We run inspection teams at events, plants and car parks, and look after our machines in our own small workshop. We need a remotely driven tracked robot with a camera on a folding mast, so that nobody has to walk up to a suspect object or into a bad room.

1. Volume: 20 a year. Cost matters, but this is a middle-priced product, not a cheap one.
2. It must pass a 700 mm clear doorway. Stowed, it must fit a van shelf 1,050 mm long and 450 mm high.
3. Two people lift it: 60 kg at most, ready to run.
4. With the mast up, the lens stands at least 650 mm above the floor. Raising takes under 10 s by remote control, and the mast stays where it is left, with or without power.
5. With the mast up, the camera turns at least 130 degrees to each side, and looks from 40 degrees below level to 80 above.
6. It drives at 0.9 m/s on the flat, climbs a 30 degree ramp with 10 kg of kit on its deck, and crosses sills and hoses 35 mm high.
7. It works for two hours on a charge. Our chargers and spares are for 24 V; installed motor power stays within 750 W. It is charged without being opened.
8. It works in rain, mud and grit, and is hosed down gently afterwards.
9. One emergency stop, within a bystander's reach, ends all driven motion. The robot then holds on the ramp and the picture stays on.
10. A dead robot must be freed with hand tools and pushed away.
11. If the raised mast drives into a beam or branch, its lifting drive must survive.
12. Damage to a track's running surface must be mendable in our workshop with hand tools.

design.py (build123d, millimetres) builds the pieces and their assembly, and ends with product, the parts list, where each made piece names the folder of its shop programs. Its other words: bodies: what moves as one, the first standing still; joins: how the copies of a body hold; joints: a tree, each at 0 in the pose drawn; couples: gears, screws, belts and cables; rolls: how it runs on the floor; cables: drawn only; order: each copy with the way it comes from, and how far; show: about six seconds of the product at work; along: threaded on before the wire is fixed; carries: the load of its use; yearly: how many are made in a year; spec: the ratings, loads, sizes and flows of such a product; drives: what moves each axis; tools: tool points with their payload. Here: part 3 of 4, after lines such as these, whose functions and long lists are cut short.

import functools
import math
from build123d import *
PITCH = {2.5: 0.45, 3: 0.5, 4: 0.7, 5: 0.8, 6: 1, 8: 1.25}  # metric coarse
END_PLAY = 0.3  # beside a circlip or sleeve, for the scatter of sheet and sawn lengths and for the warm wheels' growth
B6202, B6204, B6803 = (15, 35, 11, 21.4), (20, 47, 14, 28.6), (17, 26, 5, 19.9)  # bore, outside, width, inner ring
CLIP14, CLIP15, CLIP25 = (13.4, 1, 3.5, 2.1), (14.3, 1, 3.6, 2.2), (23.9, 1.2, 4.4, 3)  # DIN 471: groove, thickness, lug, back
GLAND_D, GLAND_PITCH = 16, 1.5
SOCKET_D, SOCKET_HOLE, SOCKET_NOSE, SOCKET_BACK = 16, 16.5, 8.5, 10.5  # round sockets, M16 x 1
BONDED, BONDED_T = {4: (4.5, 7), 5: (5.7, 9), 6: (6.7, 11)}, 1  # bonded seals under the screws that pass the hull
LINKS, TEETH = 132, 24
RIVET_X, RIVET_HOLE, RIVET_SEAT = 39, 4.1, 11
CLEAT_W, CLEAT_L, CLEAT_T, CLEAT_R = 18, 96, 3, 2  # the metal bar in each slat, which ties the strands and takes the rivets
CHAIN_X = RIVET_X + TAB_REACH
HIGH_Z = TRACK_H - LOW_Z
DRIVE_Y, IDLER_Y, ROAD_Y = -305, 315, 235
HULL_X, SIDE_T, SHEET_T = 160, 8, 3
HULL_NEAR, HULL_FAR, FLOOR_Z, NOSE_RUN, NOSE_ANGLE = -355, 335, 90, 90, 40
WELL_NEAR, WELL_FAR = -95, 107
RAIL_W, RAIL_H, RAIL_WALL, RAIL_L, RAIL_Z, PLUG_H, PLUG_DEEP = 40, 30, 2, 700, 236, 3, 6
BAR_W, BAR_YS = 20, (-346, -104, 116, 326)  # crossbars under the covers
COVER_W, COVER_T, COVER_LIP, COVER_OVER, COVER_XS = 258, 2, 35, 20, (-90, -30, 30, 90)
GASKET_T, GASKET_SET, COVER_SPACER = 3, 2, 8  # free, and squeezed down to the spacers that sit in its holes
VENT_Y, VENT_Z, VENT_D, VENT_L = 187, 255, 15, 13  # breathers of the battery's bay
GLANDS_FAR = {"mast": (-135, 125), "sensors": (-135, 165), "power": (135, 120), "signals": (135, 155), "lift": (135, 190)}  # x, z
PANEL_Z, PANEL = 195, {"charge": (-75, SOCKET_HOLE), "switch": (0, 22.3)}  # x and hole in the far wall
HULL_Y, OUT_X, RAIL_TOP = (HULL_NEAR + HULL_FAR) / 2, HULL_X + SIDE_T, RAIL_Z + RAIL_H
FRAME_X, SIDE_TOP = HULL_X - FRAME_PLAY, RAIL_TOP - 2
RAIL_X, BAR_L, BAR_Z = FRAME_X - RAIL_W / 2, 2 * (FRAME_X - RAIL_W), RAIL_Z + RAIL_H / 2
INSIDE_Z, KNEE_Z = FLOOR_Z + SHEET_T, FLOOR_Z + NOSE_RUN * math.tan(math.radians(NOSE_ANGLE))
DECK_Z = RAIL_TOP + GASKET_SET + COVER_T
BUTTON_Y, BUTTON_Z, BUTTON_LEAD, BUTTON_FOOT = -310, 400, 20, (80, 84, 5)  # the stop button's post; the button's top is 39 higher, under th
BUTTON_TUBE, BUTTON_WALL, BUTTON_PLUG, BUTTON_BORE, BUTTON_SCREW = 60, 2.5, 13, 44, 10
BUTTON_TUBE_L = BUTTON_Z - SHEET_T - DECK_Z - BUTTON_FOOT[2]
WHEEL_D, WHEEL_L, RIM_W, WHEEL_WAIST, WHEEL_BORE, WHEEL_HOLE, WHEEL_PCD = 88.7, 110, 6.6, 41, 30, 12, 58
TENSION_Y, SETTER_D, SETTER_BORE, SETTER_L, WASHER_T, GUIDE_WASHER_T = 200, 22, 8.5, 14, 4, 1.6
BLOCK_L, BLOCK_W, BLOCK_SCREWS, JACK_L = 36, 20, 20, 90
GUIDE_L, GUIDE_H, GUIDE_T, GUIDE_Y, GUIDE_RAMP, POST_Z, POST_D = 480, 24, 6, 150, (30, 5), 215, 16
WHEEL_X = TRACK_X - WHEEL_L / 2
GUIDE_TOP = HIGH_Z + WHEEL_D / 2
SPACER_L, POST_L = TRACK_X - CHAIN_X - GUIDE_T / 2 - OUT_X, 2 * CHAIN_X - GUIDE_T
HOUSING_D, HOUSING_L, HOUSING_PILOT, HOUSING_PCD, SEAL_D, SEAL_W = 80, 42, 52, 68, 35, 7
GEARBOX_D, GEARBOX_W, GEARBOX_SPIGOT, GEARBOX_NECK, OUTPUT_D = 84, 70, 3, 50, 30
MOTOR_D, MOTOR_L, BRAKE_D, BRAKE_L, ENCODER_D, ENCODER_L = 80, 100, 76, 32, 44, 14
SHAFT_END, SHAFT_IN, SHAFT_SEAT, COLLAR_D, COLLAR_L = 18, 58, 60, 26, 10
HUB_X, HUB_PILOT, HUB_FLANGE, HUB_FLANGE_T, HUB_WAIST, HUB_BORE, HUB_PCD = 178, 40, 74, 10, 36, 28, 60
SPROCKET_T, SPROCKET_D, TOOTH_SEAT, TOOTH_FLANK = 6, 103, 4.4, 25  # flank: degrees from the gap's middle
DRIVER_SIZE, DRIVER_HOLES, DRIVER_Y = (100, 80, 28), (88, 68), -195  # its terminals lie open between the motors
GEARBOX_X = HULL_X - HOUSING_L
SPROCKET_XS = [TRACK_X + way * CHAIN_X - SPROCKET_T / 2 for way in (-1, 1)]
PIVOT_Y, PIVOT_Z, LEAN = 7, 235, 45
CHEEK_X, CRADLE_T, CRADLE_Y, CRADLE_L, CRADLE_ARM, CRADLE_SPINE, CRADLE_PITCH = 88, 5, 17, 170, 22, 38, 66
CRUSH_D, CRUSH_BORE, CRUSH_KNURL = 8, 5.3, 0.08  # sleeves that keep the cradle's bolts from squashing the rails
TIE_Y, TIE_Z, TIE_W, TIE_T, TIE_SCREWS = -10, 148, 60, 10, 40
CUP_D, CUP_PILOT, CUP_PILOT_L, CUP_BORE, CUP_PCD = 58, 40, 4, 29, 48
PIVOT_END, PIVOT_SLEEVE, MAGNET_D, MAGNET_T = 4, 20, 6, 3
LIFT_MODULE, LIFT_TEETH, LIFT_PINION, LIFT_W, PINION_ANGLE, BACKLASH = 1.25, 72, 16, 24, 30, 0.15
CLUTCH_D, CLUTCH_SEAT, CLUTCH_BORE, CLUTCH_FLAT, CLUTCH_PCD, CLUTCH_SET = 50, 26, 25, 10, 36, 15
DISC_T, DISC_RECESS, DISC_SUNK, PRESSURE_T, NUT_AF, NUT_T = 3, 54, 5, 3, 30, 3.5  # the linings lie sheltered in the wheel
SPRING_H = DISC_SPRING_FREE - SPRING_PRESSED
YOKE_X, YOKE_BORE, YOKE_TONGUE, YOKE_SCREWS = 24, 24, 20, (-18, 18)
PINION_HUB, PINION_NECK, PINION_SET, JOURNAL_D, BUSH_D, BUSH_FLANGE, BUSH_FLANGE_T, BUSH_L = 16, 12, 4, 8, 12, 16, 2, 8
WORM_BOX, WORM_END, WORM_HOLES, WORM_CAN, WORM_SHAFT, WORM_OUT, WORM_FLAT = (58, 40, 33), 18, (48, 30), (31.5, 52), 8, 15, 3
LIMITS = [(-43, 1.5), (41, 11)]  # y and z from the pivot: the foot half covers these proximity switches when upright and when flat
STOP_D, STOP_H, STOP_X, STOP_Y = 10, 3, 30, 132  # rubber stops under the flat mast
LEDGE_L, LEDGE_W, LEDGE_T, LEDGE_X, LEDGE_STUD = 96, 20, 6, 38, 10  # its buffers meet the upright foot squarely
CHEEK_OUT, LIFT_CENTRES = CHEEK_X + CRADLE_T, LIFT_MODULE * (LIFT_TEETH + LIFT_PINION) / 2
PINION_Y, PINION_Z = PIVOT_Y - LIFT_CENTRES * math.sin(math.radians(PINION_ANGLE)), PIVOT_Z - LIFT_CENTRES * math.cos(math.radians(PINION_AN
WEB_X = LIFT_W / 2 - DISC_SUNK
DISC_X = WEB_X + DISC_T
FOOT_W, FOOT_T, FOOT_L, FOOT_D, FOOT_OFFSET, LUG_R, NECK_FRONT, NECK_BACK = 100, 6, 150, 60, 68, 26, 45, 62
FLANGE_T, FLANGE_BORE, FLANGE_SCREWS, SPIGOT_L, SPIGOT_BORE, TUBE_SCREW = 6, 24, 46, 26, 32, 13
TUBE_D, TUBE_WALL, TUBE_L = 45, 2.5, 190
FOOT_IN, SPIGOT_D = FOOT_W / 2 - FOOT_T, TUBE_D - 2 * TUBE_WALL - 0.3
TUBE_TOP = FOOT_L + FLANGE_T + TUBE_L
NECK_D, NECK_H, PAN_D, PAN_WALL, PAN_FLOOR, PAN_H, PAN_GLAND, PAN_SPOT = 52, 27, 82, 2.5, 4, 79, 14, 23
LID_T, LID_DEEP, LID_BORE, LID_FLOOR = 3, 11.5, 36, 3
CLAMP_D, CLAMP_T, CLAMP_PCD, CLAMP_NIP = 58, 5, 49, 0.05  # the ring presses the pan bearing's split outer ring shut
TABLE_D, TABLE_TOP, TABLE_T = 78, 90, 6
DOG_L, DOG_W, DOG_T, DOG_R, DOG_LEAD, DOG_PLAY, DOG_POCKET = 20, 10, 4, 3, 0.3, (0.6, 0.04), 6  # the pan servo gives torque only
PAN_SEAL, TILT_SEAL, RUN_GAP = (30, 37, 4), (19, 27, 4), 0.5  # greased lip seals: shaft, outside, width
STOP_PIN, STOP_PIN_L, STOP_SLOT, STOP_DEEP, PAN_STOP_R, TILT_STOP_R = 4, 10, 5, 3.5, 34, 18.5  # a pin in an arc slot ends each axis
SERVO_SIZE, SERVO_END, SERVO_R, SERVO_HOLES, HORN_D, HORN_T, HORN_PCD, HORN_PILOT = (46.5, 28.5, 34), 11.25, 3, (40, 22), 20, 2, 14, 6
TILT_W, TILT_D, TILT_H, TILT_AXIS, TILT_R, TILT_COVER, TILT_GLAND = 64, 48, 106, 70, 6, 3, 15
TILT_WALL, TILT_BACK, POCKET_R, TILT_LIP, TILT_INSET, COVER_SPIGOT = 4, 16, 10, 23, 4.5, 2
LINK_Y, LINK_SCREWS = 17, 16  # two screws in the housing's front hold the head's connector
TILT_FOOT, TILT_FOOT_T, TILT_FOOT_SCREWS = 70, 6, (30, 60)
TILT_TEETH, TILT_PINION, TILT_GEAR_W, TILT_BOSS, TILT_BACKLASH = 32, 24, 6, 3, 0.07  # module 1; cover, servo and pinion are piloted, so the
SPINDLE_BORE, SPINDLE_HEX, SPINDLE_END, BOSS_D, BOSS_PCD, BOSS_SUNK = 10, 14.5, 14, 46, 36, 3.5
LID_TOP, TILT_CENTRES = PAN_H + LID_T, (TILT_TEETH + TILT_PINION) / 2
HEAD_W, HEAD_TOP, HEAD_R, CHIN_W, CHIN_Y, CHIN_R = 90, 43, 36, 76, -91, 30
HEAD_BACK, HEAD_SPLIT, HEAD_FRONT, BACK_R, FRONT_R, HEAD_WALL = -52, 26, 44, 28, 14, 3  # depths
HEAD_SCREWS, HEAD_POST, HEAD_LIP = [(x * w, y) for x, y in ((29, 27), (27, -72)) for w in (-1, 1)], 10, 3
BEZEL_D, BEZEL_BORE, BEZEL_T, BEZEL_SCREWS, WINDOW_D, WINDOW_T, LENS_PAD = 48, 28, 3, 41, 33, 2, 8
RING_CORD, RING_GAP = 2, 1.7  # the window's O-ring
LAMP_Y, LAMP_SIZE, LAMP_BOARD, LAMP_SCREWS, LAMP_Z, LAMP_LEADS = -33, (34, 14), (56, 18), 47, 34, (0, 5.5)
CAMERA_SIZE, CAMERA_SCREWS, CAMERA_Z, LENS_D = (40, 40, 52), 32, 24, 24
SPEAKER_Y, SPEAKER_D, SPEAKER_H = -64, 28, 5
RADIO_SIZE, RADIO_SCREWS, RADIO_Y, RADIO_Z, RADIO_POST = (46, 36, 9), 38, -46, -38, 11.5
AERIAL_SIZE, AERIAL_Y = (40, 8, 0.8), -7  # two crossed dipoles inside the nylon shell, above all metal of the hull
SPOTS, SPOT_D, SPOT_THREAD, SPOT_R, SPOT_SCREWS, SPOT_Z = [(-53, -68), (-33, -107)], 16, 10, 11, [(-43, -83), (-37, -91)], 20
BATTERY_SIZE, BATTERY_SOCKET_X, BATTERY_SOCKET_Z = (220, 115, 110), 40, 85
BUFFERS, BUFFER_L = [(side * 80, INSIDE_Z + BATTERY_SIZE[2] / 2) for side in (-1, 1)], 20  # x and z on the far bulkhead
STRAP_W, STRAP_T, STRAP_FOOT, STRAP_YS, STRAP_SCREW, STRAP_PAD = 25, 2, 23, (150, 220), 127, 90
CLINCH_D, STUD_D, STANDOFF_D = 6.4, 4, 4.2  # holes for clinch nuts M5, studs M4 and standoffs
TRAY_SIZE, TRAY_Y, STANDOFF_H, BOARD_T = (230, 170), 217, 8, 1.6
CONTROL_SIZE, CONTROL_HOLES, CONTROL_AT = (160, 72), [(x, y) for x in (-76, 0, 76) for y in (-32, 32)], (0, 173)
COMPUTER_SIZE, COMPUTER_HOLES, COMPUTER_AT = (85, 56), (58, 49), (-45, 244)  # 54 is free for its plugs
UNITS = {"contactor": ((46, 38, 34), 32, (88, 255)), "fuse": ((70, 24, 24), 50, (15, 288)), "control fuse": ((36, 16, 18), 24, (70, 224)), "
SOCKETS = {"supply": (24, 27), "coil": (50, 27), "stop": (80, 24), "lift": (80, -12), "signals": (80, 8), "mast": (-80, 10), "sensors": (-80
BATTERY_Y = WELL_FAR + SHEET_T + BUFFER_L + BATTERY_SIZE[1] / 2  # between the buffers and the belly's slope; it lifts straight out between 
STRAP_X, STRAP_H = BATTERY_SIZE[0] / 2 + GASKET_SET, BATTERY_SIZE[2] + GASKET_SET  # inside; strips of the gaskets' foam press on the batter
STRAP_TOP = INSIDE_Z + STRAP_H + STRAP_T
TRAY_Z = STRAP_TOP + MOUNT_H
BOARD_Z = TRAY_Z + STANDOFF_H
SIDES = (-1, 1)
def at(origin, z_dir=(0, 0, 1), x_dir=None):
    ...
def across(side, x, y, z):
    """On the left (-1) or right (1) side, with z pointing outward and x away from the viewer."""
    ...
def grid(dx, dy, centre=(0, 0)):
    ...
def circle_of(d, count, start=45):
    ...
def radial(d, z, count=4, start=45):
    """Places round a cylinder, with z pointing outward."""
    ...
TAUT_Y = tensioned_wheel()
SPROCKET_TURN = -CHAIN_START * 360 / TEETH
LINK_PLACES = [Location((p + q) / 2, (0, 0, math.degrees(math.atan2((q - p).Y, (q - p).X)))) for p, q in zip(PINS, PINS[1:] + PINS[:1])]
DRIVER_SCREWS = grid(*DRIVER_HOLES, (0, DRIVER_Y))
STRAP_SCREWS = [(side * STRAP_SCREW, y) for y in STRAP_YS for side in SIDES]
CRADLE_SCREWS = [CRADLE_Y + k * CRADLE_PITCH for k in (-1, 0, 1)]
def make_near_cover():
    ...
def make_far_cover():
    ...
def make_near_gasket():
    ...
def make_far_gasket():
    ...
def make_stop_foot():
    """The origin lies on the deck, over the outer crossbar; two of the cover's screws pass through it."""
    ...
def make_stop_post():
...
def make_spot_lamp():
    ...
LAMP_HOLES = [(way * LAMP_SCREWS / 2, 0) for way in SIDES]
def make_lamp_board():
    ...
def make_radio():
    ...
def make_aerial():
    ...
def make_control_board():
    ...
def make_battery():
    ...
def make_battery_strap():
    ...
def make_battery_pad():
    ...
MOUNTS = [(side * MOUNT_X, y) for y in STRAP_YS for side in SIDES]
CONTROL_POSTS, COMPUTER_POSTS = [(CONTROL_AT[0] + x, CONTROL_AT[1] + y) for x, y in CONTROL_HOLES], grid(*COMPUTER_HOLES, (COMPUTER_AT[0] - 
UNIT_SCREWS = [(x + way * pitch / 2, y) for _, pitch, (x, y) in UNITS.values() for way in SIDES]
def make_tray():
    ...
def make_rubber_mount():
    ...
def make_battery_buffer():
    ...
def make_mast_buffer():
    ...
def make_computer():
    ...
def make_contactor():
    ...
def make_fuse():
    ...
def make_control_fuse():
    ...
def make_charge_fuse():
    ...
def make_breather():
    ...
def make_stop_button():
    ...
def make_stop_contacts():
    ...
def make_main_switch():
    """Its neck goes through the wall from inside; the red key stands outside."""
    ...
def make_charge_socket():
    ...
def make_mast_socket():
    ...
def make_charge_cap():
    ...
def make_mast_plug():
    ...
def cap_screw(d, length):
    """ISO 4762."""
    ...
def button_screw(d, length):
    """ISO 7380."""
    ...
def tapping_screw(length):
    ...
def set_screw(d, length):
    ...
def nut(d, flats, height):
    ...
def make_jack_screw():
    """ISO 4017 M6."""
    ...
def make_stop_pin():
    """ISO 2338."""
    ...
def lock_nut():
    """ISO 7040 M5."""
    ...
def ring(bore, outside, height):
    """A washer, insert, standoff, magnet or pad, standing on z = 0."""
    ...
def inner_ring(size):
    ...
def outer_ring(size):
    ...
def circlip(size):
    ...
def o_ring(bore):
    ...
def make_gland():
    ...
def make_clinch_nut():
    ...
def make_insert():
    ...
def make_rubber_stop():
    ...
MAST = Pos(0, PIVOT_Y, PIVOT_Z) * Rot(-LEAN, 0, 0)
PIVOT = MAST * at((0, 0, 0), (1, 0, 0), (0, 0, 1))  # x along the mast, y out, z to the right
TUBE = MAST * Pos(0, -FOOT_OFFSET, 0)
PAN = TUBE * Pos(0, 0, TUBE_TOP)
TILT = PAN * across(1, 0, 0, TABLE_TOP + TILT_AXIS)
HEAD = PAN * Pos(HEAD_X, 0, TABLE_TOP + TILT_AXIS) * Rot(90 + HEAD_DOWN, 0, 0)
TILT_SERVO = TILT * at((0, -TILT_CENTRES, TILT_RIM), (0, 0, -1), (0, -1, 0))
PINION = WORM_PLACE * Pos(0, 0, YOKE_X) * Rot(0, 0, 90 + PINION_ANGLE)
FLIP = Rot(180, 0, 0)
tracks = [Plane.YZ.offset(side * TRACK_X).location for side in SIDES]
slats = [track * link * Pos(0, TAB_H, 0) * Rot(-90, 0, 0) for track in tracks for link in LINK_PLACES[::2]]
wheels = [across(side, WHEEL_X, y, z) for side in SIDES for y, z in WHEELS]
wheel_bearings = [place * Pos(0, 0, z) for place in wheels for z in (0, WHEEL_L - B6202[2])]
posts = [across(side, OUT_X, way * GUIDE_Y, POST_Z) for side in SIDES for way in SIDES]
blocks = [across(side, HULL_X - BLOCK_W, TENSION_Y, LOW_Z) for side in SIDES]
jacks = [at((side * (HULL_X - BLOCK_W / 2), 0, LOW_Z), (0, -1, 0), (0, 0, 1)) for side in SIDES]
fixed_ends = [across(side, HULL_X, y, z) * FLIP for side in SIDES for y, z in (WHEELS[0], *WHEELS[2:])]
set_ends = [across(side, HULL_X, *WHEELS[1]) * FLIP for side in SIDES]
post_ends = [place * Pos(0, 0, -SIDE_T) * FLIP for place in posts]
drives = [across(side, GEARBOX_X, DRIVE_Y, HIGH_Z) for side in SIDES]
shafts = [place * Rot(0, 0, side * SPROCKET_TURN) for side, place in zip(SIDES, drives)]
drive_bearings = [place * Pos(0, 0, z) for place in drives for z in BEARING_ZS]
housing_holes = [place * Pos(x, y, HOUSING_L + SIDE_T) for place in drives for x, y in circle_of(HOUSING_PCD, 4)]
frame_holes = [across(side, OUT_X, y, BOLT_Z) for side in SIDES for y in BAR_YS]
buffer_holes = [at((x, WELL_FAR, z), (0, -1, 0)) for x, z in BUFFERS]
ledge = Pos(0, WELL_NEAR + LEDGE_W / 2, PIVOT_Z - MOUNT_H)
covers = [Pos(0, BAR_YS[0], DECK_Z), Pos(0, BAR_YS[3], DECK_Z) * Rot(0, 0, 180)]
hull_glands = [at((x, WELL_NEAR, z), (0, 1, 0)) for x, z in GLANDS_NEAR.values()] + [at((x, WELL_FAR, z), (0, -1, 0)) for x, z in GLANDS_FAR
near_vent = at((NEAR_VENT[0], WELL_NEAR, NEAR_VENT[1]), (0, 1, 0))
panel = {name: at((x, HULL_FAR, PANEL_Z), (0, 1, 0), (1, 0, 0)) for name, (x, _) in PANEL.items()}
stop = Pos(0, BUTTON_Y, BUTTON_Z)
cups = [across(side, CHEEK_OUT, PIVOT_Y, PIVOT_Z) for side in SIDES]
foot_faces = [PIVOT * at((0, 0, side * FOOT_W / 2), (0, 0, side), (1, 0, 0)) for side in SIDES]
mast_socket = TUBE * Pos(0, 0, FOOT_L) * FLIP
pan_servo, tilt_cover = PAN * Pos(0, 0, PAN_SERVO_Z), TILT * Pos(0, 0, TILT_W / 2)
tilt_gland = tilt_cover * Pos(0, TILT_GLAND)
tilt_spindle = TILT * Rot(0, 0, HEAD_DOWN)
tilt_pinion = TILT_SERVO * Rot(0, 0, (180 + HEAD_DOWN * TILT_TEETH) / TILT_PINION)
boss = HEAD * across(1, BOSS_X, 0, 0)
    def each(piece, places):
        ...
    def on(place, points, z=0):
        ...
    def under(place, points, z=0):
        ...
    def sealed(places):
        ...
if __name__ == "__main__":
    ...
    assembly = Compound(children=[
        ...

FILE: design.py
        covers[0] * make_near_cover(),  # Near cover-1
        covers[1] * make_far_cover(),  # Far cover-1
        covers[0] * Pos(0, 0, RAIL_TOP - DECK_Z) * make_near_gasket(),  # Near gasket-1
        covers[1] * Pos(0, 0, RAIL_TOP - DECK_Z) * make_far_gasket(),  # Far gasket-1
        *each(ring(4.3, COVER_SPACER, GASKET_SET), [Pos(x, y, RAIL_TOP) for y in BAR_YS for x in COVER_XS]),  # Cover spacer
        *each(button_screw(4, 10), [Pos(x, y, DECK_Z) for y in BAR_YS for x in COVER_XS if y > BAR_YS[0] or x not in COVER_XS[1:3]]),  # Cover screw
        covers[0] * make_stop_foot(),  # Stop foot-1
        *each(button_screw(4, 16), [Pos(x, BAR_YS[0], DECK_Z + BUTTON_FOOT[2]) for x in COVER_XS[1:3]]),  # Stop foot screw
        stop * Pos(0, 0, -SHEET_T - BUTTON_TUBE_L) * make_stop_post(),  # Stop post-1
        stop * make_stop_cap(),  # Stop cap-1
        *each(button_screw(4, 8), [stop * place for place in radial(BUTTON_TUBE, -BUTTON_SCREW)]),  # Stop cap screw
        *each(make_breather(), [*[across(side, FRAME_X, VENT_Y, VENT_Z) for side in SIDES], near_vent]),  # Breather
        near_vent * Pos(0, 0, -SHEET_T) * FLIP * nut(8, 13, 4),  # Breather nut-1
        *each(make_gland(), [*hull_glands, PAN * across(1, PAN_SPOT, 0, PAN_GLAND), tilt_gland]),  # Gland
        *each(nut(GLAND_D, 19, 2.8), [place * Pos(0, 0, -SHEET_T) * FLIP for place in [*hull_glands, tilt_gland * Pos(0, 0, -COVER_SPIGOT)]]),  # Gland nut

        *each(make_chain(), tracks),  # Chain
        *each(make_cleat(), slats),  # Cleat
        *each(make_slat(), slats),  # Slat
        *each(make_rivet(), [place * Pos(0, way * RIVET_X, CLEAT_T) for place in slats for way in SIDES]),  # Rivet
        *each(make_axle(), [place * Pos(0, 0, OUT_X - WHEEL_X) for place in wheels]),  # Axle
        *each(ring(8.4, 23, WASHER_T), [*fixed_ends, *[place * Pos(0, 0, HUB_Z + SHAFT_SEAT) for place in shafts]]),  # End washer
        *each(cap_screw(8, 20), [*[place * Pos(0, 0, WASHER_T) for place in fixed_ends], *[place * Pos(0, 0, HUB_Z + SHAFT_SEAT + WASHER_T) for place in shafts]]),  # End screw
        *each(make_tension_collar(), set_ends),  # Tension collar
        *each(cap_screw(8, 30), [place * Pos(0, 0, SETTER_L) for place in set_ends]),  # Collar screw
        *each(make_wheel(), wheels),  # Wheel
        *each(inner_ring(B6202), [*wheel_bearings, *cups]),  # 6202 inner
        *each(outer_ring(B6202), [*wheel_bearings, *cups]),  # 6202 outer
        *each(circlip(CLIP15), [*[place * Pos(0, 0, WHEEL_L + END_PLAY) for place in wheels], *[place * Pos(0, 0, B6202[2] + END_PLAY) for place in cups]]),  # Circlip 15
        *each(make_tension_block(), blocks),  # Tension block
        *each(cap_screw(6, 30), [spot for place in blocks for spot in under(place, [(0, way * BLOCK_SCREWS / 2) for way in SIDES])]),  # Block screw
        *each(make_jack_screw(), [Pos(0, TAUT_Y - SETTER_D / 2 - JACK_L, 0) * place for place in jacks]),  # Jack screw
        *each(nut(6, 10, 5.2), [Pos(0, TENSION_Y - BLOCK_W / 2, 0) * place for place in jacks]),  # Jack nut
        *each(make_guide_strip(), [track * Pos(0, GUIDE_TOP, side * way * CHAIN_X - GUIDE_T / 2) for side, track in zip(SIDES, tracks) for way in SIDES]),  # Guide strip
        *each(make_guide_spacer(), posts),  # Guide spacer
        *each(make_guide_post(), [place * Pos(0, 0, SPACER_L + GUIDE_T) for place in posts]),  # Guide post
        *each(ring(*BONDED[6], BONDED_T), post_ends + housing_holes + frame_holes),  # Sealing washer 6
        *each(cap_screw(6, 40), sealed(post_ends)),  # Post screw
        *each(ring(6.4, 18, GUIDE_WASHER_T), [place * Pos(0, 0, SPACER_L + POST_L + 2 * GUIDE_T) for place in posts]),  # Guide washer
        *each(button_screw(6, 20), [place * Pos(0, 0, SPACER_L + POST_L + 2 * GUIDE_T + GUIDE_WASHER_T) for place in posts]),  # Guide screw

        *each(make_drive_housing(), drives),  # Drive housing
        *each(inner_ring(B6204), drive_bearings),  # 6204 inner
        *each(outer_ring(B6204), drive_bearings),  # 6204 outer
        *each(make_shaft_seal(), [place * Pos(0, 0, HOUSING_L + SIDE_T) * FLIP for place in drives]),  # Shaft seal
        *each(make_drive_shaft(), shafts),  # Drive shaft
        *each(make_key(), [place * Pos(0, 0, z) for place in shafts for z in KEY_ZS]),  # Key
        *each(make_drive_gearbox(), drives),  # Drive gearbox
        *each(make_drive_output(), shafts),  # Drive output
        *each(make_drive_motor(), [place * MOTOR_AXIS.location for place in drives]),  # Drive motor
        *each(make_drive_brake(), [place * MOTOR_AXIS.offset(MOTOR_L).location * Rot(0, 0, 90 - 90 * side) for side, place in zip(SIDES, drives)]),  # Drive brake
        *each(make_drive_encoder(), [place * MOTOR_AXIS.offset(MOTOR_L + BRAKE_L).location for place in drives]),  # Drive encoder
        *each(cap_screw(6, 60), sealed(housing_holes)),  # Housing screw
        *each(make_sprocket_hub(), [place * Pos(0, 0, HUB_Z) for place in shafts]),  # Sprocket hub
        *each(make_sprocket(), [place * Pos(0, 0, x - GEARBOX_X) for place in shafts for x in SPROCKET_XS]),  # Sprocket
        *each(button_screw(6, 16), [spot for place in shafts for spot in under(place, circle_of(HUB_PCD, 6, 30), SPROCKET_XS[0] - GEARBOX_X) + on(place, circle_of(HUB_PCD, 6, 30), SPROCKET_XS[1] + SPROCKET_T - GEARBOX_X)]),  # Sprocket screw
        Pos(0, DRIVER_Y, INSIDE_Z) * make_motor_driver(),  # Motor driver-1
        *each(ring(*BONDED[4], BONDED_T), under(Pos(), DRIVER_SCREWS, FLOOR_Z) + buffer_holes),  # Sealing washer 4
        *each(button_screw(4, 10), sealed(under(Pos(), DRIVER_SCREWS, FLOOR_Z))),  # Driver screw

        Pos(0, BATTERY_Y, INSIDE_Z) * make_battery(),  # Battery-1
        *each(make_battery_buffer(), [at((x, WELL_FAR + SHEET_T, z), (0, 1, 0)) for x, z in BUFFERS]),  # Battery buffer
        *each(button_screw(4, 8), sealed(buffer_holes)),  # Buffer screw
        *each(make_battery_pad(), [Pos(0, y, INSIDE_Z) * place for y in STRAP_YS for side in SIDES
                                   for place in (Pos(side * STRAP_X / 2, 0, STRAP_H) * FLIP, at((side * STRAP_X, 0, STRAP_H / 2), (-side, 0, 0), (0, 0, 1)))]),  # Battery pad
        *each(make_battery_strap(), [Pos(0, y, INSIDE_Z) for y in STRAP_YS]),  # Battery strap
        *each(make_clinch_nut(), on(Pos(), STRAP_SCREWS, INSIDE_Z + STRAP_T)),  # Strap nut
        *each(ring(*BONDED[5], BONDED_T), under(Pos(), STRAP_SCREWS, FLOOR_Z)),  # Sealing washer 5
        *each(button_screw(5, 10), sealed(under(Pos(), STRAP_SCREWS, FLOOR_Z))),  # Strap screw
        *each(ring(0, STUD_D, 6), on(Pos(), MOUNTS, STRAP_TOP - STRAP_T)),  # Strap stud
        *each(make_rubber_mount(), on(Pos(), MOUNTS, STRAP_TOP)),  # Rubber mount
        Pos(0, 0, TRAY_Z) * make_tray(),  # Tray-1
        *each(button_screw(4, 6), on(Pos(), MOUNTS, TRAY_Z + STRAP_T)),  # Tray screw
        *each(ring(3, STANDOFF_D, STANDOFF_H), on(Pos(), CONTROL_POSTS, TRAY_Z)),  # Board standoff
        *each(ring(2.5, STANDOFF_D, STANDOFF_H), on(Pos(), COMPUTER_POSTS, TRAY_Z)),  # Computer standoff
        Pos(*CONTROL_AT, BOARD_Z) * make_control_board(),  # Control board-1
        Pos(*COMPUTER_AT, BOARD_Z) * make_computer(),  # Computer-1
        *each(cap_screw(3, 6), on(Pos(), CONTROL_POSTS, BOARD_Z + BOARD_T)),  # Board screw
        *each(cap_screw(2.5, 6), on(Pos(), COMPUTER_POSTS, BOARD_Z + BOARD_T)),  # Computer screw
        Pos(*UNITS["contactor"][2], TRAY_Z + STRAP_T) * make_contactor(),  # Contactor-1
        Pos(*UNITS["fuse"][2], TRAY_Z + STRAP_T) * make_fuse(),  # Fuse-1
        Pos(*UNITS["control fuse"][2], TRAY_Z + STRAP_T) * make_control_fuse(),  # Control fuse-1
        Pos(*UNITS["charge fuse"][2], TRAY_Z + STRAP_T) * make_charge_fuse(),  # Charge fuse-1
        *each(button_screw(4, 8), under(Pos(), UNIT_SCREWS, TRAY_Z)),  # Unit screw
        stop * make_stop_button(),  # Stop button-1
        stop * make_stop_contacts(),  # Stop contacts-1
        panel["switch"] * make_main_switch(),  # Main switch-1
        *each(nut(22, 27, 4), [stop * Pos(0, 0, -SHEET_T) * FLIP, panel["switch"]]),  # Panel nut
        panel["charge"] * make_charge_socket(),  # Charge socket-1
        *each(nut(SOCKET_D, 18, 2), [panel["charge"], mast_socket]),  # Socket nut
        panel["charge"] * make_charge_cap(),  # Charge cap-1

        Pos() * make_left_cradle(),  # Left cradle-1
        Pos() * make_right_cradle(),  # Right cradle-1
        *each(button_screw(5, 45), [Pos(side * RAIL_X, y, RAIL_TOP + CRADLE_T) for side in SIDES for y in CRADLE_SCREWS]),  # Cradle screw
        *each(ring(CRUSH_BORE, CRUSH_D + CRUSH_KNURL, RAIL_H - RAIL_WALL), [Pos(side * RAIL_X, y, RAIL_Z) for side in SIDES for y in CRADLE_SCREWS]),  # Crush sleeve
        *each(lock_nut(), [Pos(side * RAIL_X, y, RAIL_Z) * FLIP for side in SIDES for y in CRADLE_SCREWS]),  # Cradle nut
        Pos(0, TIE_Y, TIE_Z) * make_tie_bar(),  # Tie bar-1
        *each(cap_screw(5, 16), [across(side, CHEEK_OUT, TIE_Y + way * TIE_SCREWS / 2, TIE_Z + TIE_T / 2) for side in SIDES for way in SIDES]),  # Tie screw
        Pos() * make_motor_yoke(),  # Motor yoke-1
        *each(button_screw(5, 12), [Pos(0, TIE_Y + y, TIE_Z + TIE_T + SHEET_T) for y in YOKE_SCREWS]),  # Yoke screw
        WORM_PLACE * make_worm_gearbox(),  # Worm gearbox-1
        WORM_PLACE * at((WORM_END - WORM_BOX[0], 0, -WORM_BOX[2] / 2), (-1, 0, 0), (0, 1, 0)) * make_worm_motor(),  # Worm motor-1
        PINION * Pos(0, 0, -YOKE_X) * make_worm_shaft(),  # Worm shaft-1
        *each(cap_screw(4, 8), on(WORM_PLACE, WORM_SCREWS, SHEET_T)),  # Worm screw
        PINION * make_lift_pinion(),  # Lift pinion-1
        PINION * across(1, WORM_FLAT + 5, 0, PINION_ENDS[0] + PINION_SET) * set_screw(4, 5),  # Pinion set screw-1
        across(-1, YOKE_X - SHEET_T, PINION_Y, PINION_Z) * make_pinion_bush(),  # Pinion bush-1
        *each(make_bearing_cup(), cups),  # Bearing cup
        *each(cap_screw(4, 20), on(cups[0], circle_of(CUP_PCD, 4), B6202[2] + 4)),  # Sensor screw
        *each(cap_screw(4, 16), on(cups[1], circle_of(CUP_PCD, 4), B6202[2])),  # Cup screw
        cups[0] * Pos(0, 0, B6202[2]) * make_angle_sensor(),  # Angle sensor-1
        *each(make_limit_switch(), [across(-1, FOOT_W / 2 + 1.5, PIVOT_Y + y, PIVOT_Z + z) for y, z in LIMITS]),  # Limit switch
        *each(nut(8, 13, 4), [across(-1, CHEEK_OUT, PIVOT_Y + y, PIVOT_Z + z) for y, z in LIMITS]),  # Limit nut
        *each(make_mast_buffer(), on(ledge, [(side * LEDGE_X, 0) for side in SIDES])),  # Mast buffer
        *each(make_rubber_stop(), under(Pos(), [(side * STOP_X, STOP_Y) for side in SIDES], DECK_Z)),  # Rubber stop

        PIVOT * make_pivot(),  # Pivot-1
        PIVOT * Pos(0, 0, -PIVOT_HALF) * ring(0, MAGNET_D, MAGNET_T),  # Magnet-1
        *each(make_pivot_sleeve(), foot_faces),  # Pivot sleeve
        PIVOT * make_clutch_hub(),  # Clutch hub-1
        PIVOT * across(1, B6202[0] / 2 + 16, 0, CLUTCH_SET - FOOT_IN) * set_screw(5, 16),  # Hub set screw-1
        *each(cap_screw(5, 16), on(foot_faces[0], circle_of(CLUTCH_PCD, 4))),  # Hub screw
        across(1, 0, PIVOT_Y, PIVOT_Z) * Rot(0, 0, 270 - PINION_ANGLE + 180 / LIFT_TEETH) * make_lift_wheel(),  # Lift wheel-1
        *each(make_friction_disc(), [PIVOT * Pos(0, 0, z) for z in (-DISC_X, WEB_X)]),  # Friction disc
        PIVOT * Pos(0, 0, DISC_X) * make_pressure_plate(),  # Pressure plate-1
        PIVOT * Pos(0, 0, DISC_X + PRESSURE_T) * make_disc_spring(),  # Disc spring-1

        *each(nut(CLUTCH_BORE, NUT_AF, NUT_T), [PIVOT * Pos(0, 0, DISC_X + PRESSURE_T + SPRING_H + k * NUT_T) for k in range(2)]),  # Clutch nut
        PIVOT * Pos(0, 0, -FOOT_W / 2) * make_left_foot_side(),  # Left foot side-1
        PIVOT * Pos(0, 0, FOOT_IN) * make_right_foot_side(),  # Right foot side-1
        *each(make_foot_skin(), [MAST * Pos(0, -SKIN_FRONT, 0), MAST * Pos(0, -SKIN_BACK, END_Z - 1) * FLIP]),  # Foot skin
        *each(button_screw(4, 10), [PIVOT * at((x, y, side * FOOT_W / 2), (0, 0, side)) for side in SIDES for x, y in SKIN_HOLES]),  # Skin screw
        TUBE * Pos(0, 0, END_Z) * make_end_block(),  # End block-1
        *each(button_screw(5, 16), [PIVOT * at((x, y, side * FOOT_W / 2), (0, 0, side)) for side in SIDES for x, y in END_HOLES]),  # End block screw
        TUBE * Pos(0, 0, FOOT_L) * make_mast_flange(),  # Mast flange-1
        mast_socket * make_mast_socket(),  # Mast socket-1
        mast_socket * make_mast_plug(),  # Mast plug-1
        *each(cap_screw(5, 16), on(TUBE, grid(FLANGE_SCREWS, FLANGE_SCREWS), FOOT_L + FLANGE_T)),  # Flange screw
        TUBE * Pos(0, 0, FOOT_L + FLANGE_T) * make_mast_tube(),  # Mast tube-1
        *each(button_screw(4, 8), [TUBE * spot for spot in radial(TUBE_D, FOOT_L + FLANGE_T + TUBE_SCREW, 4, 0)]),  # Tube screw
        *each(button_screw(3, 6), [PAN * spot for spot in radial(TUBE_D, -TUBE_SCREW)]),  # Neck screw

        PAN * make_pan_cup(),  # Pan cup-1
        PAN * make_pan_lid(),  # Pan lid-1
        *each(button_screw(3, 8), [PAN * spot for spot in radial(PAN_D, LID_SCREW_Z)]),  # Lid screw
        *each(make_servo_case(), [pan_servo, TILT_SERVO]),  # Servo case
        *each(make_servo_horn(), [pan_servo * Rot(0, 0, 45), tilt_pinion]),  # Servo horn
        *each(cap_screw(2.5, 8), under(pan_servo, SERVO_SCREWS, -PAN_FLOOR) + under(TILT_SERVO, SERVO_SCREWS, -TILT_COVER)),  # Servo screw
        PAN * Pos(0, 0, HORN_Z) * make_pan_dog(),  # Pan dog-1
        *each(button_screw(3, 8), on(PAN, circle_of(HORN_PCD, 2, 0), HORN_Z + DOG_T)),  # Dog screw
        PAN * Pos(0, 0, CROSSED_Z) * make_crossed_inner(),  # Pan bearing inner-1
        PAN * Pos(0, 0, CROSSED_Z) * make_crossed_outer(),  # Pan bearing outer-1
        PAN * Pos(0, 0, CROSSED_Z - CLIP25[1]) * circlip(CLIP25),  # Circlip 25-1
        PAN * Pos(0, 0, CLAMP_Z) * make_clamp_ring(),  # Clamp ring-1
        *each(button_screw(3, 16), under(PAN, CLAMP_SCREWS, PAN_H - LID_DEEP)),  # Clamp screw
        PAN * Pos(0, 0, CLAMP_Z + CLAMP_T) * FLIP * lip_seal(PAN_SEAL),  # Pan seal-1
        PAN * make_pan_spindle(),  # Pan spindle-1
        *each(make_stop_pin(), [PAN * Pos(0, PAN_STOP_R, LID_TOP - STOP_DEEP + RUN_GAP), tilt_spindle * Pos(0, -TILT_STOP_R, SPINDLE_FACE)]),  # Stop pin
        TILT * make_tilt_housing(),  # Tilt housing-1
        *each(button_screw(4, 12), on(PAN, grid(*TILT_FOOT_SCREWS), TABLE_TOP + TILT_FOOT_T)),  # Table screw
        TILT * Pos(0, 0, TILT_RIM) * make_tilt_cover(),  # Tilt cover-1
        *each(button_screw(3, 10), on(tilt_cover, TILT_SCREWS)),  # Tilt cover screw
        *each(inner_ring(B6803), [TILT * Pos(0, 0, TILT_IN - k * B6803[2]) for k in (2, 1)]),  # 6803 inner
        *each(outer_ring(B6803), [TILT * Pos(0, 0, TILT_IN - k * B6803[2]) for k in (2, 1)]),  # 6803 outer
        tilt_spindle * make_tilt_spindle(),  # Tilt spindle-1
        TILT * Pos(0, 0, TILT_OUT) * lip_seal(TILT_SEAL),  # Tilt seal-1
        tilt_spindle * Pos(0, 0, TILT_GEAR_Z) * make_tilt_wheel(),  # Tilt wheel-1
        tilt_spindle * Pos(0, 0, SPINDLE_GROOVE) * circlip(CLIP14),  # Circlip 14-1
        tilt_pinion * Pos(0, 0, SERVO_SIZE[2] + HORN_T) * make_tilt_pinion(),  # Tilt pinion-1
        *each(button_screw(3, 10), on(tilt_pinion, circle_of(HORN_PCD, 4), SERVO_SIZE[2] + HORN_T + TILT_GEAR_W)),  # Pinion screw
        TILT * LINK_PLACE * Pos(0, 0, -TILT_WALL) * make_head_connector(),  # Head connector-1
        *each(button_screw(3, 8), on(TILT * LINK_PLACE, circle_of(LINK_SCREWS, 2, 0))),  # Connector screw

        HEAD * make_head_shell(),  # Head shell-1
        HEAD * make_head_face(),  # Head face-1
        *each(make_insert(), on(boss, circle_of(BOSS_PCD, 4))),  # Head insert
        *each(cap_screw(3, 8), on(tilt_spindle, circle_of(BOSS_PCD, 4), SPINDLE_BACK - BOSS_SUNK)),  # Boss screw
        *each(tapping_screw(16), on(HEAD, HEAD_SCREWS, HEAD_SPLIT + 7)),  # Face screw
        HEAD * Pos(0, 0, HEAD_FRONT) * make_bezel(),  # Bezel-1
        HEAD * Pos(0, 0, HEAD_FRONT - WINDOW_T) * make_lens_window(),  # Lens window-1
        HEAD * Pos(0, 0, HEAD_FRONT - WINDOW_T - RING_GAP / 2) * o_ring(BEZEL_BORE),  # Window seal-1
        HEAD * Pos(0, LAMP_Y, HEAD_FRONT - WINDOW_T) * make_lamp_window(),  # Lamp window-1
        HEAD * Pos(0, 0, CAMERA_Z) * make_camera(),  # Camera-1
        HEAD * Pos(0, 0, CAMERA_Z) * make_camera_lens(),  # Camera lens-1
        HEAD * Pos(0, LAMP_Y, LAMP_Z - BOARD_T) * make_lamp_board(),  # Lamp board-1
        HEAD * Pos(0, SPEAKER_Y, HEAD_FRONT - HEAD_WALL) * make_speaker(),  # Speaker-1
        HEAD * Pos(0, RADIO_Y, RADIO_Z) * make_radio(),  # Radio-1
        *each(make_aerial(), [HEAD * at((0, AERIAL_Y, HEAD_BACK + HEAD_WALL), (0, 0, 1), (0, 1, 0)), HEAD * at((HEAD_WALL - HEAD_W / 2, AERIAL_Y, 0), (1, 0, 0), (0, 0, 1))]),  # Aerial
        HEAD * Pos(0, 0, SPOT_Z) * make_spot_plate(),  # Spot plate-1
        *each(make_spot_lamp(), on(HEAD, SPOTS, SPOT_Z + SHEET_T)),  # Spot lamp
        *each(nut(SPOT_THREAD, 16, 5), under(HEAD, SPOTS, SPOT_Z)),  # Spot nut
        *each(tapping_screw(9.5), on(HEAD, [(way * BEZEL_SCREWS / 2, 0) for way in SIDES], HEAD_FRONT + BEZEL_T) + on(HEAD, SPOT_SCREWS, SPOT_Z + SHEET_T)
              + under(HEAD, grid(CAMERA_SCREWS, CAMERA_SCREWS), CAMERA_Z - 3) + under(HEAD * Pos(0, LAMP_Y), LAMP_HOLES, LAMP_Z - BOARD_T) + on(HEAD * Pos(0, RADIO_Y), RADIO_HOLES, RADIO_Z + BOARD_T)),  # Head screw
    ])


# The product


def made(name, material, finish, **more):
    return {name: {"folder": name.lower().replace(" ", "_"), "material": material, "finish": finish, **more}}


def unit(name, sold_as, material, finish, grams, **more):
    return {name: {"bought": sold_as, "material": material, "finish": finish, "grams": grams, **more}}


def stock(sold_as, *names, **more):
    return {name: {"bought": sold_as, **more} for name in names}


def female(d, places, z0, z1, pitch=None):
    return [{"male": False, "d": d, "pitch": pitch or PITCH[d], "from": [x, y, z0], "to": [x, y, z1]} for x, y in places]


def male(d, pitch, z0, z1):
    return [{"male": True, "d": d, "pitch": pitch, "from": [0, 0, z0], "to": [0, 0, z1]}]


def c(name, *numbers):
    """Copies by number: c("Key", 1, 3), or c("Key", range(1, 5))."""
    return [f"{name}-{k}" for n in numbers or [1] for k in ([n] if isinstance(n, int) else n)]


def first(name, count, start=1):
    return c(name, range(start, start + count))


def spot(frame, x=0, y=0, z=0):
    return list((frame * Pos(x, y, z)).position)


def way(frame, x=0, y=0, z=1):
    return list((frame * Pos(x, y, z)).position - frame.position)


def put(copies, towards=None, travel=40, **more):
    return {"put": copies, **({"from": list(towards), "travel": travel} if towards else {}), **more}


def group(name, steps, towards=None, travel=40, **more):
    return [{"group": name, "steps": steps}, put(["@" + name], towards, travel, **more)]


SHEET, BAR, STRONG, STEEL = "aluminium 5052-H32", "aluminium 6061-T6", "aluminium 7075-T6", "steel C45"
BLACK, DARK, SILVER, WHITE, INOX = "#161616 paint", "#161616 anodised", "aluminium", "#f0ecea paint", "stainless steel"
GEARMOTOR = "right-angle gear motor 24 V 350 W, 15:1, 200 rpm, 14 N m, with encoder and 2 N m spring brake with hand release"
WORM = "self-locking worm gear motor 24 V, 10 rpm, 3.5 N m, 58 x 40 box, sealed to IP65, with potted lead"
SERVO = "bus servo 12 V, metal gears 250:1, 1.5 N m rated, 4 N m stall, absolute encoder"
ROLLERS = "crossed roller bearing 25 x 41 x 8, split outer ring, 3.83 kN"
CAMERA = "network zoom camera module 12 V 3 W, with microphone, audio output and terminals for lamps"
STOP = "latching mushroom stop button for a 22 mm hole, one NC contact, 10 A"
X, Y, Z = Vector(1, 0, 0), Vector(0, 1, 0), Vector(0, 0, 1)
ALONG, OUT, SIGHT = Vector(way(MAST)), Vector(way(MAST, 0, -1, 0)), Vector(way(HEAD))
HANDS = ("left", "right")
SLATS = LINKS // 2
WALLS = ("Belly-1", "Near bulkhead-1", "Far bulkhead-1", "Belly-1")  # under the four crossbars


def track_steps(n):
    """One side's drive and running gear; n is 0 on the left and 1 on the right."""
    out, hand, k = X * SIDES[n], HANDS[n], n + 1
    wheels, keyed = range(4 * n + 1, 4 * n + 5), Y.rotate(Axis.X, SPROCKET_TURN)
    bearing = lambda size, *numbers: c(f"{size} inner", *numbers) + c(f"{size} outer", *numbers)
    return [
        put(c("Axle", wheels), out),
        *[put(c(name, numbers), path=[list(-out * 25), [0, 0, z]]) for name in ("End washer", "End screw") for numbers, z in (([3 * n + 1], 120), ([3 * n + 2, 3 * n + 3], -60))],
        put(c("Tension collar", k), -out, 20), put(c("Collar screw", k), -out, 35), put(c("Tension block", k), -out, 25), put(first("Block screw", 2, 2 * n + 1), -out, 35),
        put(c("Jack nut", k), -Y, 10), put(c("Jack screw", k), -Y, 45),
        put(first("Sealing washer 6", 2, 2 * n + 1), -out, 10), put(first("Post screw", 2, 2 * n + 1), -out, 45), put(first("Guide spacer", 2, 2 * n + 1), out), put(c("Guide strip", 2 * n + 1), out),
        put(first("Guide post", 2, 2 * n + 1), out), put(c("Guide strip", 2 * n + 2), out), put(first("Guide washer", 2, 2 * n + 1), out), put(first("Guide screw", 2, 2 * n + 1), out),
        *[step for w in wheels for step in group(f"wheel {w}", [put(c("Wheel", w)), put(bearing(6202, 2 * w - 1), -out), put(bearing(6202, 2 * w), out)], out, 130)],
        put(c("Circlip 15", wheels), out, 10),
        *group(f"{hand} cartridge", [
            put(c("Drive housing", k)),
            *group(f"{hand} shaft", [put(c("Drive shaft", k)), put(bearing(6204, 2 * n + 1), -out, 90), put(bearing(6204, 2 * n + 2), out, 110), put(c("Key", 2 * n + 1), keyed, 15)], -out, 130),
            put(c("Shaft seal", k), out, 90)], path=[list(-out * 85), [0, 0, 150]]),
        put([f"Drive {part}-{k}" for part in ("gearbox", "output", "motor", "brake", "encoder")], path=[list(-out * 66), [0, 0, 150]]),
        put(first("Sealing washer 6", 4, 4 * n + 5), out, 10), put(first("Housing screw", 4, 4 * n + 1), out, 70), put(c("Key", 2 * n + 2), keyed, 15),
        *group(f"{hand} sprockets", [put(c("Sprocket hub", k)), put(c("Sprocket", 2 * n + 1), -out), put(c("Sprocket", 2 * n + 2), out),
                                     put(first("Sprocket screw", 6, 12 * n + 1), -out), put(first("Sprocket screw", 6, 12 * n + 7), out)], out, 80),
        put(c("End washer", 7 + n), out, 70), put(c("End screw", 7 + n), out, 90),
    ]


def slat_steps():
    """Slats that face the same way go on together, and are riveted."""
    facing = {}
    for k, link in enumerate(LINK_PLACES[::2]):
        facing.setdefault(tuple(round(v, 4) for v in way(link, 0, 1, 0)[:2]), []).extend((k + 1, k + 1 + SLATS))
    return [step for (y, z), slats in facing.items() for step in (*group(f"slats {slats[0]}", [put(c("Cleat", slats)), put(c("Slat", slats), (0, y, z), 20)], (0, y, z), 20),
                                                                  put(c("Rivet", [2 * k - j for k in slats for j in (1, 0)]), (0, y, z), 20))]


def radial_steps(name, places):
    return [put(c(name, k), way(TUBE * place), 15) for k, place in enumerate(places, 1)]


TRAY_STEPS = [
    put(c("Tray")), put(first("Board standoff", 6) + first("Computer standoff", 4), -Z, 15), put(c("Contactor") + c("Fuse") + c("Control fuse") + c("Charge fuse"), Z), put(first("Unit screw", 8), -Z, 15),
    put(c("Control board") + c("Computer"), Z), put(first("Board screw", 6) + first("Computer screw", 4), Z, 15),
]
FOOT_STEPS = [
    put(c("Clutch hub")), put(c("Friction disc", 1), X, 70), put(c("Lift wheel"), X, 70), put(c("Friction disc", 2), X), put(c("Pressure plate"), X), put(c("Disc spring"), X),
    put(c("Clutch nut", 1), X), put(c("Clutch nut", 2), X), put(c("Left foot side"), -X), put(first("Hub screw", 4), -X),
    put(c("Pivot"), X, 170), put(c("Hub set screw"), ALONG, 25), put(c("Magnet"), -X, 10),
    put(first("Foot skin", 2), X, 100), put(c("End block"), ALONG, 20),
    put(first("Skin screw", 4) + first("End block screw", 2), -X), put(c("Right foot side"), X, 80), put(first("Skin screw", 4, 5) + first("End block screw", 2, 3), X),
    put(c("Pivot sleeve", 1), -X, 70), put(c("Pivot sleeve", 2), X, 70),
]
CRADLE_STEPS = [
    put(c("Tie bar")), put(c("Motor yoke"), Z), put(first("Yoke screw", 2), Z, 60), put(c("Pinion bush"), X, 12),
    *group("lift motor", [put(c("Worm gearbox") + c("Worm motor") + c("Worm shaft")), put(c("Lift pinion"), -X), put(c("Pinion set screw"), way(PINION, 1, 0, 0), 15)], X, 70),
    put(first("Worm screw", 4), -X, 12),
    *group("foot", FOOT_STEPS, Vector(0, PIVOT_Y - PINION_Y, PIVOT_Z - PINION_Z).normalized(), 100),
    *[step for n, name in enumerate(("Left cradle", "Right cradle")) for step in (
        put(c(name), X * SIDES[n]), put(first("Tie screw", 2, 2 * n + 1), X * SIDES[n]),
        *group(f"{HANDS[n]} cup", [put(c("Bearing cup", n + 1)), put(c("6202 inner", 17 + n) + c("6202 outer", 17 + n), X * SIDES[n])], X * SIDES[n], 80),
        put(c("Circlip 15", 9 + n), X * SIDES[n], 10))],
    put(c("Angle sensor"), -X, 80), put(first("Sensor screw", 4), -X, 80), put(first("Cup screw", 4), X, 80), put(first("Limit switch", 2), -X, 120), put(first("Limit nut", 2), -X, 80),
]
HEAD_STEPS = [
    put(c("Head shell")), put(first("Head insert", 4), X, 10), *group("tilt spindle", [put(c("Tilt spindle")), put(c("Stop pin", 2), X, 15)], X), put(first("Boss screw", 4), X),
    put(c("Aerial", 1), SIGHT, 90), put(c("Aerial", 2), path=[[10, 0, 0], list(SIGHT * 60)]), put(c("Radio"), SIGHT, 80), put(c("Head screw", 11, 12), SIGHT, 80),
    *group("spots", [put(c("Spot plate")), put(first("Spot lamp", 2), SIGHT), put(first("Spot nut", 2), -SIGHT)], SIGHT), put(c("Head screw", 3, 4), SIGHT),
    *group("face", [put(c("Head face")), put(c("Window seal") + c("Lamp window"), SIGHT, 10), put(c("Lens window"), SIGHT, 10), put(c("Bezel"), SIGHT, 10), put(c("Head screw", 1, 2), SIGHT, 15),
                    put(c("Lamp board") + c("Speaker"), -SIGHT), put(c("Head screw", 9, 10), -SIGHT), put(c("Camera") + c("Camera lens"), -SIGHT), put(first("Head screw", 4, 5), -SIGHT, 70)], SIGHT, 70),
    put(first("Face screw", 4), SIGHT),
]
PAN_TILT_STEPS = [
    put(c("Pan cup")), put(c("Servo case", 1) + c("Servo horn", 1), ALONG, 60),  # its lead is plugged in first, and goes down the neck
    put(c("Pan dog"), ALONG, 30), put(first("Dog screw", 2), ALONG, 30),
    *group("turntable", [put(c("Pan spindle")), put(c("Stop pin", 1), -ALONG, 20), *group("clamp ring", [put(c("Clamp ring")), put(c("Pan seal"), ALONG, 10)], -ALONG, 25),
                         put(c("Pan bearing inner") + c("Pan bearing outer"), -ALONG, 20), put(c("Circlip 25"), -ALONG, 10), put(c("Pan lid"), -ALONG, 25), put(first("Clamp screw", 8), -ALONG, 25)], ALONG),
    *radial_steps("Lid screw", radial(PAN_D, 0)), put(first("Servo screw", 4), -ALONG, 70),  # the servo is tightened last, where the dog has centred it
    put(c("Gland", 8), X), put(c("Tilt housing"), ALONG), put(first("Table screw", 4), ALONG, 120),
    put(c("6803 inner", 1) + c("6803 outer", 1), X, 70), put(c("6803 inner", 2) + c("6803 outer", 2), X, 70),
    put(c("Tilt seal"), -X, 10), *group("head", HEAD_STEPS, -X), put(c("Tilt wheel"), X, 60), put(c("Circlip 14"), X, 50),
    put(c("Head connector"), X, 60), put(first("Connector screw", 2), OUT, 15),
    *group("tilt drive", [put(c("Tilt cover")), put(c("Gland", 9), X), put(c("Gland nut", 8), -X, 15), put(c("Servo case", 2) + c("Servo horn", 2), -X), put(first("Servo screw", 4, 5), X),
                          put(c("Tilt pinion"), -X), put(first("Pinion screw", 4), -X)], X, 60),
    put(first("Tilt cover screw", 4), X),
]


def lead(d, body, *corners, frame=Pos()):
    """Points and directions along straight runs, joined by bends of three and a half diameters."""
    points = [Vector(spot(frame, *corner)) for corner in corners]
    ways = [(b - a).normalized() for a, b in zip(points, points[1:])]
    through = [[body, list(points[0]), list(ways[0])]]
    for corner, before, after in zip(points[1:], ways, ways[1:]):
        reach = 3.5 * d * math.tan(math.radians(before.get_angle(after)) / 2)
        through += [[body, list(corner - before * reach), list(before)], [body, list(corner + after * reach), list(after)]]
    return through + [[body, list(points[-1]), list(ways[-1])]]


def cable(d, colour, *corners, body="hull", frame=Pos()):
    return {"d": d, "finish": f"{colour} rubber", "through": lead(d, body, *corners, frame=frame)}


def socket(name, dx=0, dy=0, dz=0):
    return CONTROL_AT[0] + SOCKETS[name][0] + dx, CONTROL_AT[1] + SOCKETS[name][1] + dy, BOARD_Z + 3.5 + dz


def stud(name, side, dx=0, dy=0):
    (length, _, height), _, (x, y) = UNITS[name]
    return x + side * length / 4 + dx, y + dy, TRAY_Z + STRAP_T + height + 2.5


def gland(name, y, dx=0, dz=0):
    return GLANDS_FAR[name][0] + dx, y, GLANDS_FAR[name][1] + dz


def to_gland(name, dy=0, dx=0, dz=0):
    """From a socket at the board's side, down to the level of its gland."""
    x, y, z = socket(name, dy=dy)
    return [(x - math.copysign(PLUG_IN, x), y, z), (GLANDS_FAR[name][0] + dx, y, z), gland(name, y, dx, dz)]


def terminal(x, row, dy=0, dz=0):
    """On top of the motor driver's near (-1) or far (1) row."""
    return x, DRIVER_Y + row * (DRIVER_SIZE[1] / 2 - 5) + dy, INSIDE_Z + 22 + dz


MAST_CABLE, FOOT_CABLE_X, PLUG_IN = 7, -28, 6
LOOP = [((90, -28, 22), (5, -9, 0)), ((119, -82, 53), (1, -2, 10)), ((104, -36, 127), (-2, 7, 7))]  # 300 of free cable, where 150 degrees of pan need 275
RISER_Y, PLUG_Y, PLUG_Z, SWITCH_Y, CHARGE_Y = TRAY_Y + TRAY_SIZE[1] / 2 + 7, BATTERY_Y + BATTERY_SIZE[1] / 2 + 8, INSIDE_Z + BATTERY_SOCKET_Z, HULL_FAR - 44, HULL_FAR - SOCKET_BACK
MOTOR_X, MOTOR_Y, SOCKET_Z = GEARBOX_X - GEARBOX_W / 2, DRIVE_Y + GEARBOX_NECK, FOOT_L + SOCKET_BACK - TUBE_TOP

# Rails: 24 V from the battery through the slow 40 A fuse and the main switch; behind the contactor it feeds only the motor driver (2 x 18 A rated, limited to 2 x 30 A for seconds; 4 mm2 silicone).
#   Control board, 24 V through a 7.5 A fuse at the contactor's live stud (1 mm2; 4.7 A with everything at its peak): limit switches, and converters for 12 V 3 A (camera, radio, lamps, controller: 0.9 A) and 5 V 3 A (computer: 1.4 A).
#   Behind the stop button (0.75 mm2, 3.9 A): contactor coil, the lift's H-bridge (limited to 1.2 A), and a converter of 12 V 3 A for each servo (2.3 A at stall).
#   The controller's own 5 V feeds the angle sensor. The capped charge socket, with sunk contacts, reaches the battery's charging port through a 5 A fuse.
# The motor driver feeds both motors (2.5 mm2), releases their brakes, reads their encoders, and takes its commands over RS-485, as do the two servos.
# The stop button takes the power from all five drives, and the brakes close. Video and radio stay on.
# The mast cable has twelve cores: four for the network, two for RS-485, lamp, 12 V, pan supply, tilt supply and two returns. It unplugs under the mast's flange and inside the tilt housing.
# No two sockets on the control board take the same plug; their contacts are crimped first, and pushed into the plugs once they have passed the glands.
# Glands that pass several leads have an insert with a hole for each; leads end in keyed plugs or ring lugs, and are tied down every 100 mm, except the stop button's in the motors' bay, which lies loose so that the near cover can lift off
POWER_CABLES = [
    cable(4, "red", (37, PLUG_Y, PLUG_Z), (37, RISER_Y, PLUG_Z), (stud("fuse", 1)[0], RISER_Y, stud("fuse", 1)[2]), stud("fuse", 1, dy=3.5)),
    cable(4, "red", stud("fuse", -1, -3, 2), (-34, RISER_Y, stud("fuse", -1)[2]), (-34, RISER_Y, 215), (-15, SWITCH_Y, PANEL_Z)),
    cable(4, "red", (15, SWITCH_Y, PANEL_Z), (46, RISER_Y, 215), (46, RISER_Y, stud("contactor", -1)[2]), stud("contactor", -1, -2, 3)),
    cable(4, "red", stud("contactor", 1, dy=3.5), (106, RISER_Y, stud("contactor", 1)[2]), (106, RISER_Y, 180), gland("power", 240, -2), gland("power", -125, -2), terminal(31, 1, 0, 18), terminal(31, 1)),
    cable(4, "black", (43, PLUG_Y, PLUG_Z), (43, 275, PLUG_Z), (128, 275, 160), gland("power", 230, 2), gland("power", -140, 2), (60, -170, 134), terminal(24, 1, -3, 24), terminal(24, 1, -3)),
    cable(2.5, "black", (-79, CHARGE_Y, PANEL_Z), (-79, 276, PANEL_Z), (-43, 272, PLUG_Z), (-43, PLUG_Y, PLUG_Z)),  # charging
    cable(2.5, "red", (-71, CHARGE_Y, PANEL_Z), (-71, RISER_Y, PANEL_Z), (stud("charge fuse", -1)[0], RISER_Y, stud("charge fuse", -1)[2]), stud("charge fuse", -1, dy=3.5)),
    cable(2.5, "red", stud("charge fuse", 1, dy=3.5), (stud("charge fuse", 1)[0], RISER_Y, stud("charge fuse", 1)[2]), (-58, RISER_Y, 186), (-37, 280, PLUG_Z), (-37, PLUG_Y, PLUG_Z)),
    cable(4, "red", stud("contactor", -1, dy=-3.5), (*stud("control fuse", 1)[:2], stud("contactor", -1)[2]), stud("control fuse", 1)),
    cable(2.5, "red", stud("control fuse", -1, -3.5), stud("control fuse", -1, -16), socket("supply", 2, dz=23), socket("supply", 2, dz=6)),
    cable(2.5, "black", socket("supply", -2, dz=6), socket("supply", -2, dz=28), (-44, RISER_Y, BOARD_Z + 31.5), (-44, RISER_Y, 166), (43, 282, 166), (43, PLUG_Y, PLUG_Z - 5)),
    cable(4, "grey", socket("stop", -PLUG_IN), (GLANDS_FAR["signals"][0] + 2, *socket("stop")[1:]), gland("signals", socket("stop")[1], 2), gland("signals", -120, 2),
          (GLANDS_FAR["signals"][0] + 2, -120, 229), (0, -120, 229), (0, BUTTON_Y, 229), (0, BUTTON_Y, BUTTON_Z - 53)),  # stop button
    cable(3, "grey", socket("coil", 4, dz=6), socket("coil", 4, dz=18), (104, 208, BOARD_Z + 21.5), (104, UNITS["contactor"][2][1] - UNITS["contactor"][0][1] / 2, BOARD_Z + 21.5)),  # contactor coil
]
DRIVE_CABLES = [
    *[one for side in SIDES for one in (
        cable(6, "black", terminal(side * 20, -1), (*terminal(side * 20, -1)[:2], HIGH_Z), (side * (MOTOR_X - MOTOR_D / 2), terminal(0, -1)[1], HIGH_Z)),
        cable(3, "blue", terminal(side * 3, 1), (*terminal(side * 3, 1)[:2], HIGH_Z), (side * 28, MOTOR_Y + MOTOR_L + 20, HIGH_Z), (side * (MOTOR_X - BRAKE_D / 2), MOTOR_Y + MOTOR_L + 20, HIGH_Z)),
        cable(4, "grey", terminal(side * 9, 1), terminal(side * 9, 1, dz=35), (side * 20, -116, 165), (side * 38, -116, HIGH_Z), (side * (MOTOR_X - ENCODER_D / 2), -116, HIGH_Z)))],
    cable(4, "grey", *to_gland("signals", dx=-2), gland("signals", -122, -2), (110, -130, 138), terminal(16, 1, 20, 25), terminal(16, 1)),
]
LIFT_CABLES = [
    cable(4, "black", *to_gland("lift"), gland("lift", 58), (105, 76, PINION_Z - 10.5), (YOKE_X + WORM_BOX[2] / 2 + 13, 76, PINION_Z - 10.5)),
    *[cable(2.5, "grey", *to_gland("sensors", dy, dx, dz), *rest) for dy, dx, dz, rest in (
        (-4, 1.5, 1.5, [gland("sensors", 47, 1.5, 1.5), (-118.5, 47, 215), (-118.5, PIVOT_Y + LIMITS[1][0], PIVOT_Z + LIMITS[1][1]), (-109.5, PIVOT_Y + LIMITS[1][0], PIVOT_Z + LIMITS[1][1])]),
        (0, -1.5, 1.5, [gland("sensors", 30, -1.5, 1.5), (-112, PIVOT_Y, 190), (-112, PIVOT_Y, PIVOT_Z - 19)]),
        (4, -1.5, -1.5, [gland("sensors", -35, -1.5, -1.5), (-118.5, -35, 215), (-118.5, PIVOT_Y + LIMITS[0][0], PIVOT_Z + LIMITS[0][1]), (-109.5, PIVOT_Y + LIMITS[0][0], PIVOT_Z + LIMITS[0][1])]))],
]
TRAY_CABLES = [
    cable(3, "grey", socket("computer", dz=5), socket("computer", dz=22), (-57, COMPUTER_AT[1] + 24.5, BOARD_Z + 25.5), (-57, COMPUTER_AT[1] + 24.5, BOARD_Z + 9.6)),
    cable(3, "blue", socket("network", dz=5), socket("network", dz=20), (42, 212, BOARD_Z + 18), (42, COMPUTER_AT[1], BOARD_Z + 8), (COMPUTER_AT[0] + COMPUTER_SIZE[0] / 2, COMPUTER_AT[1], BOARD_Z + 8)),
]
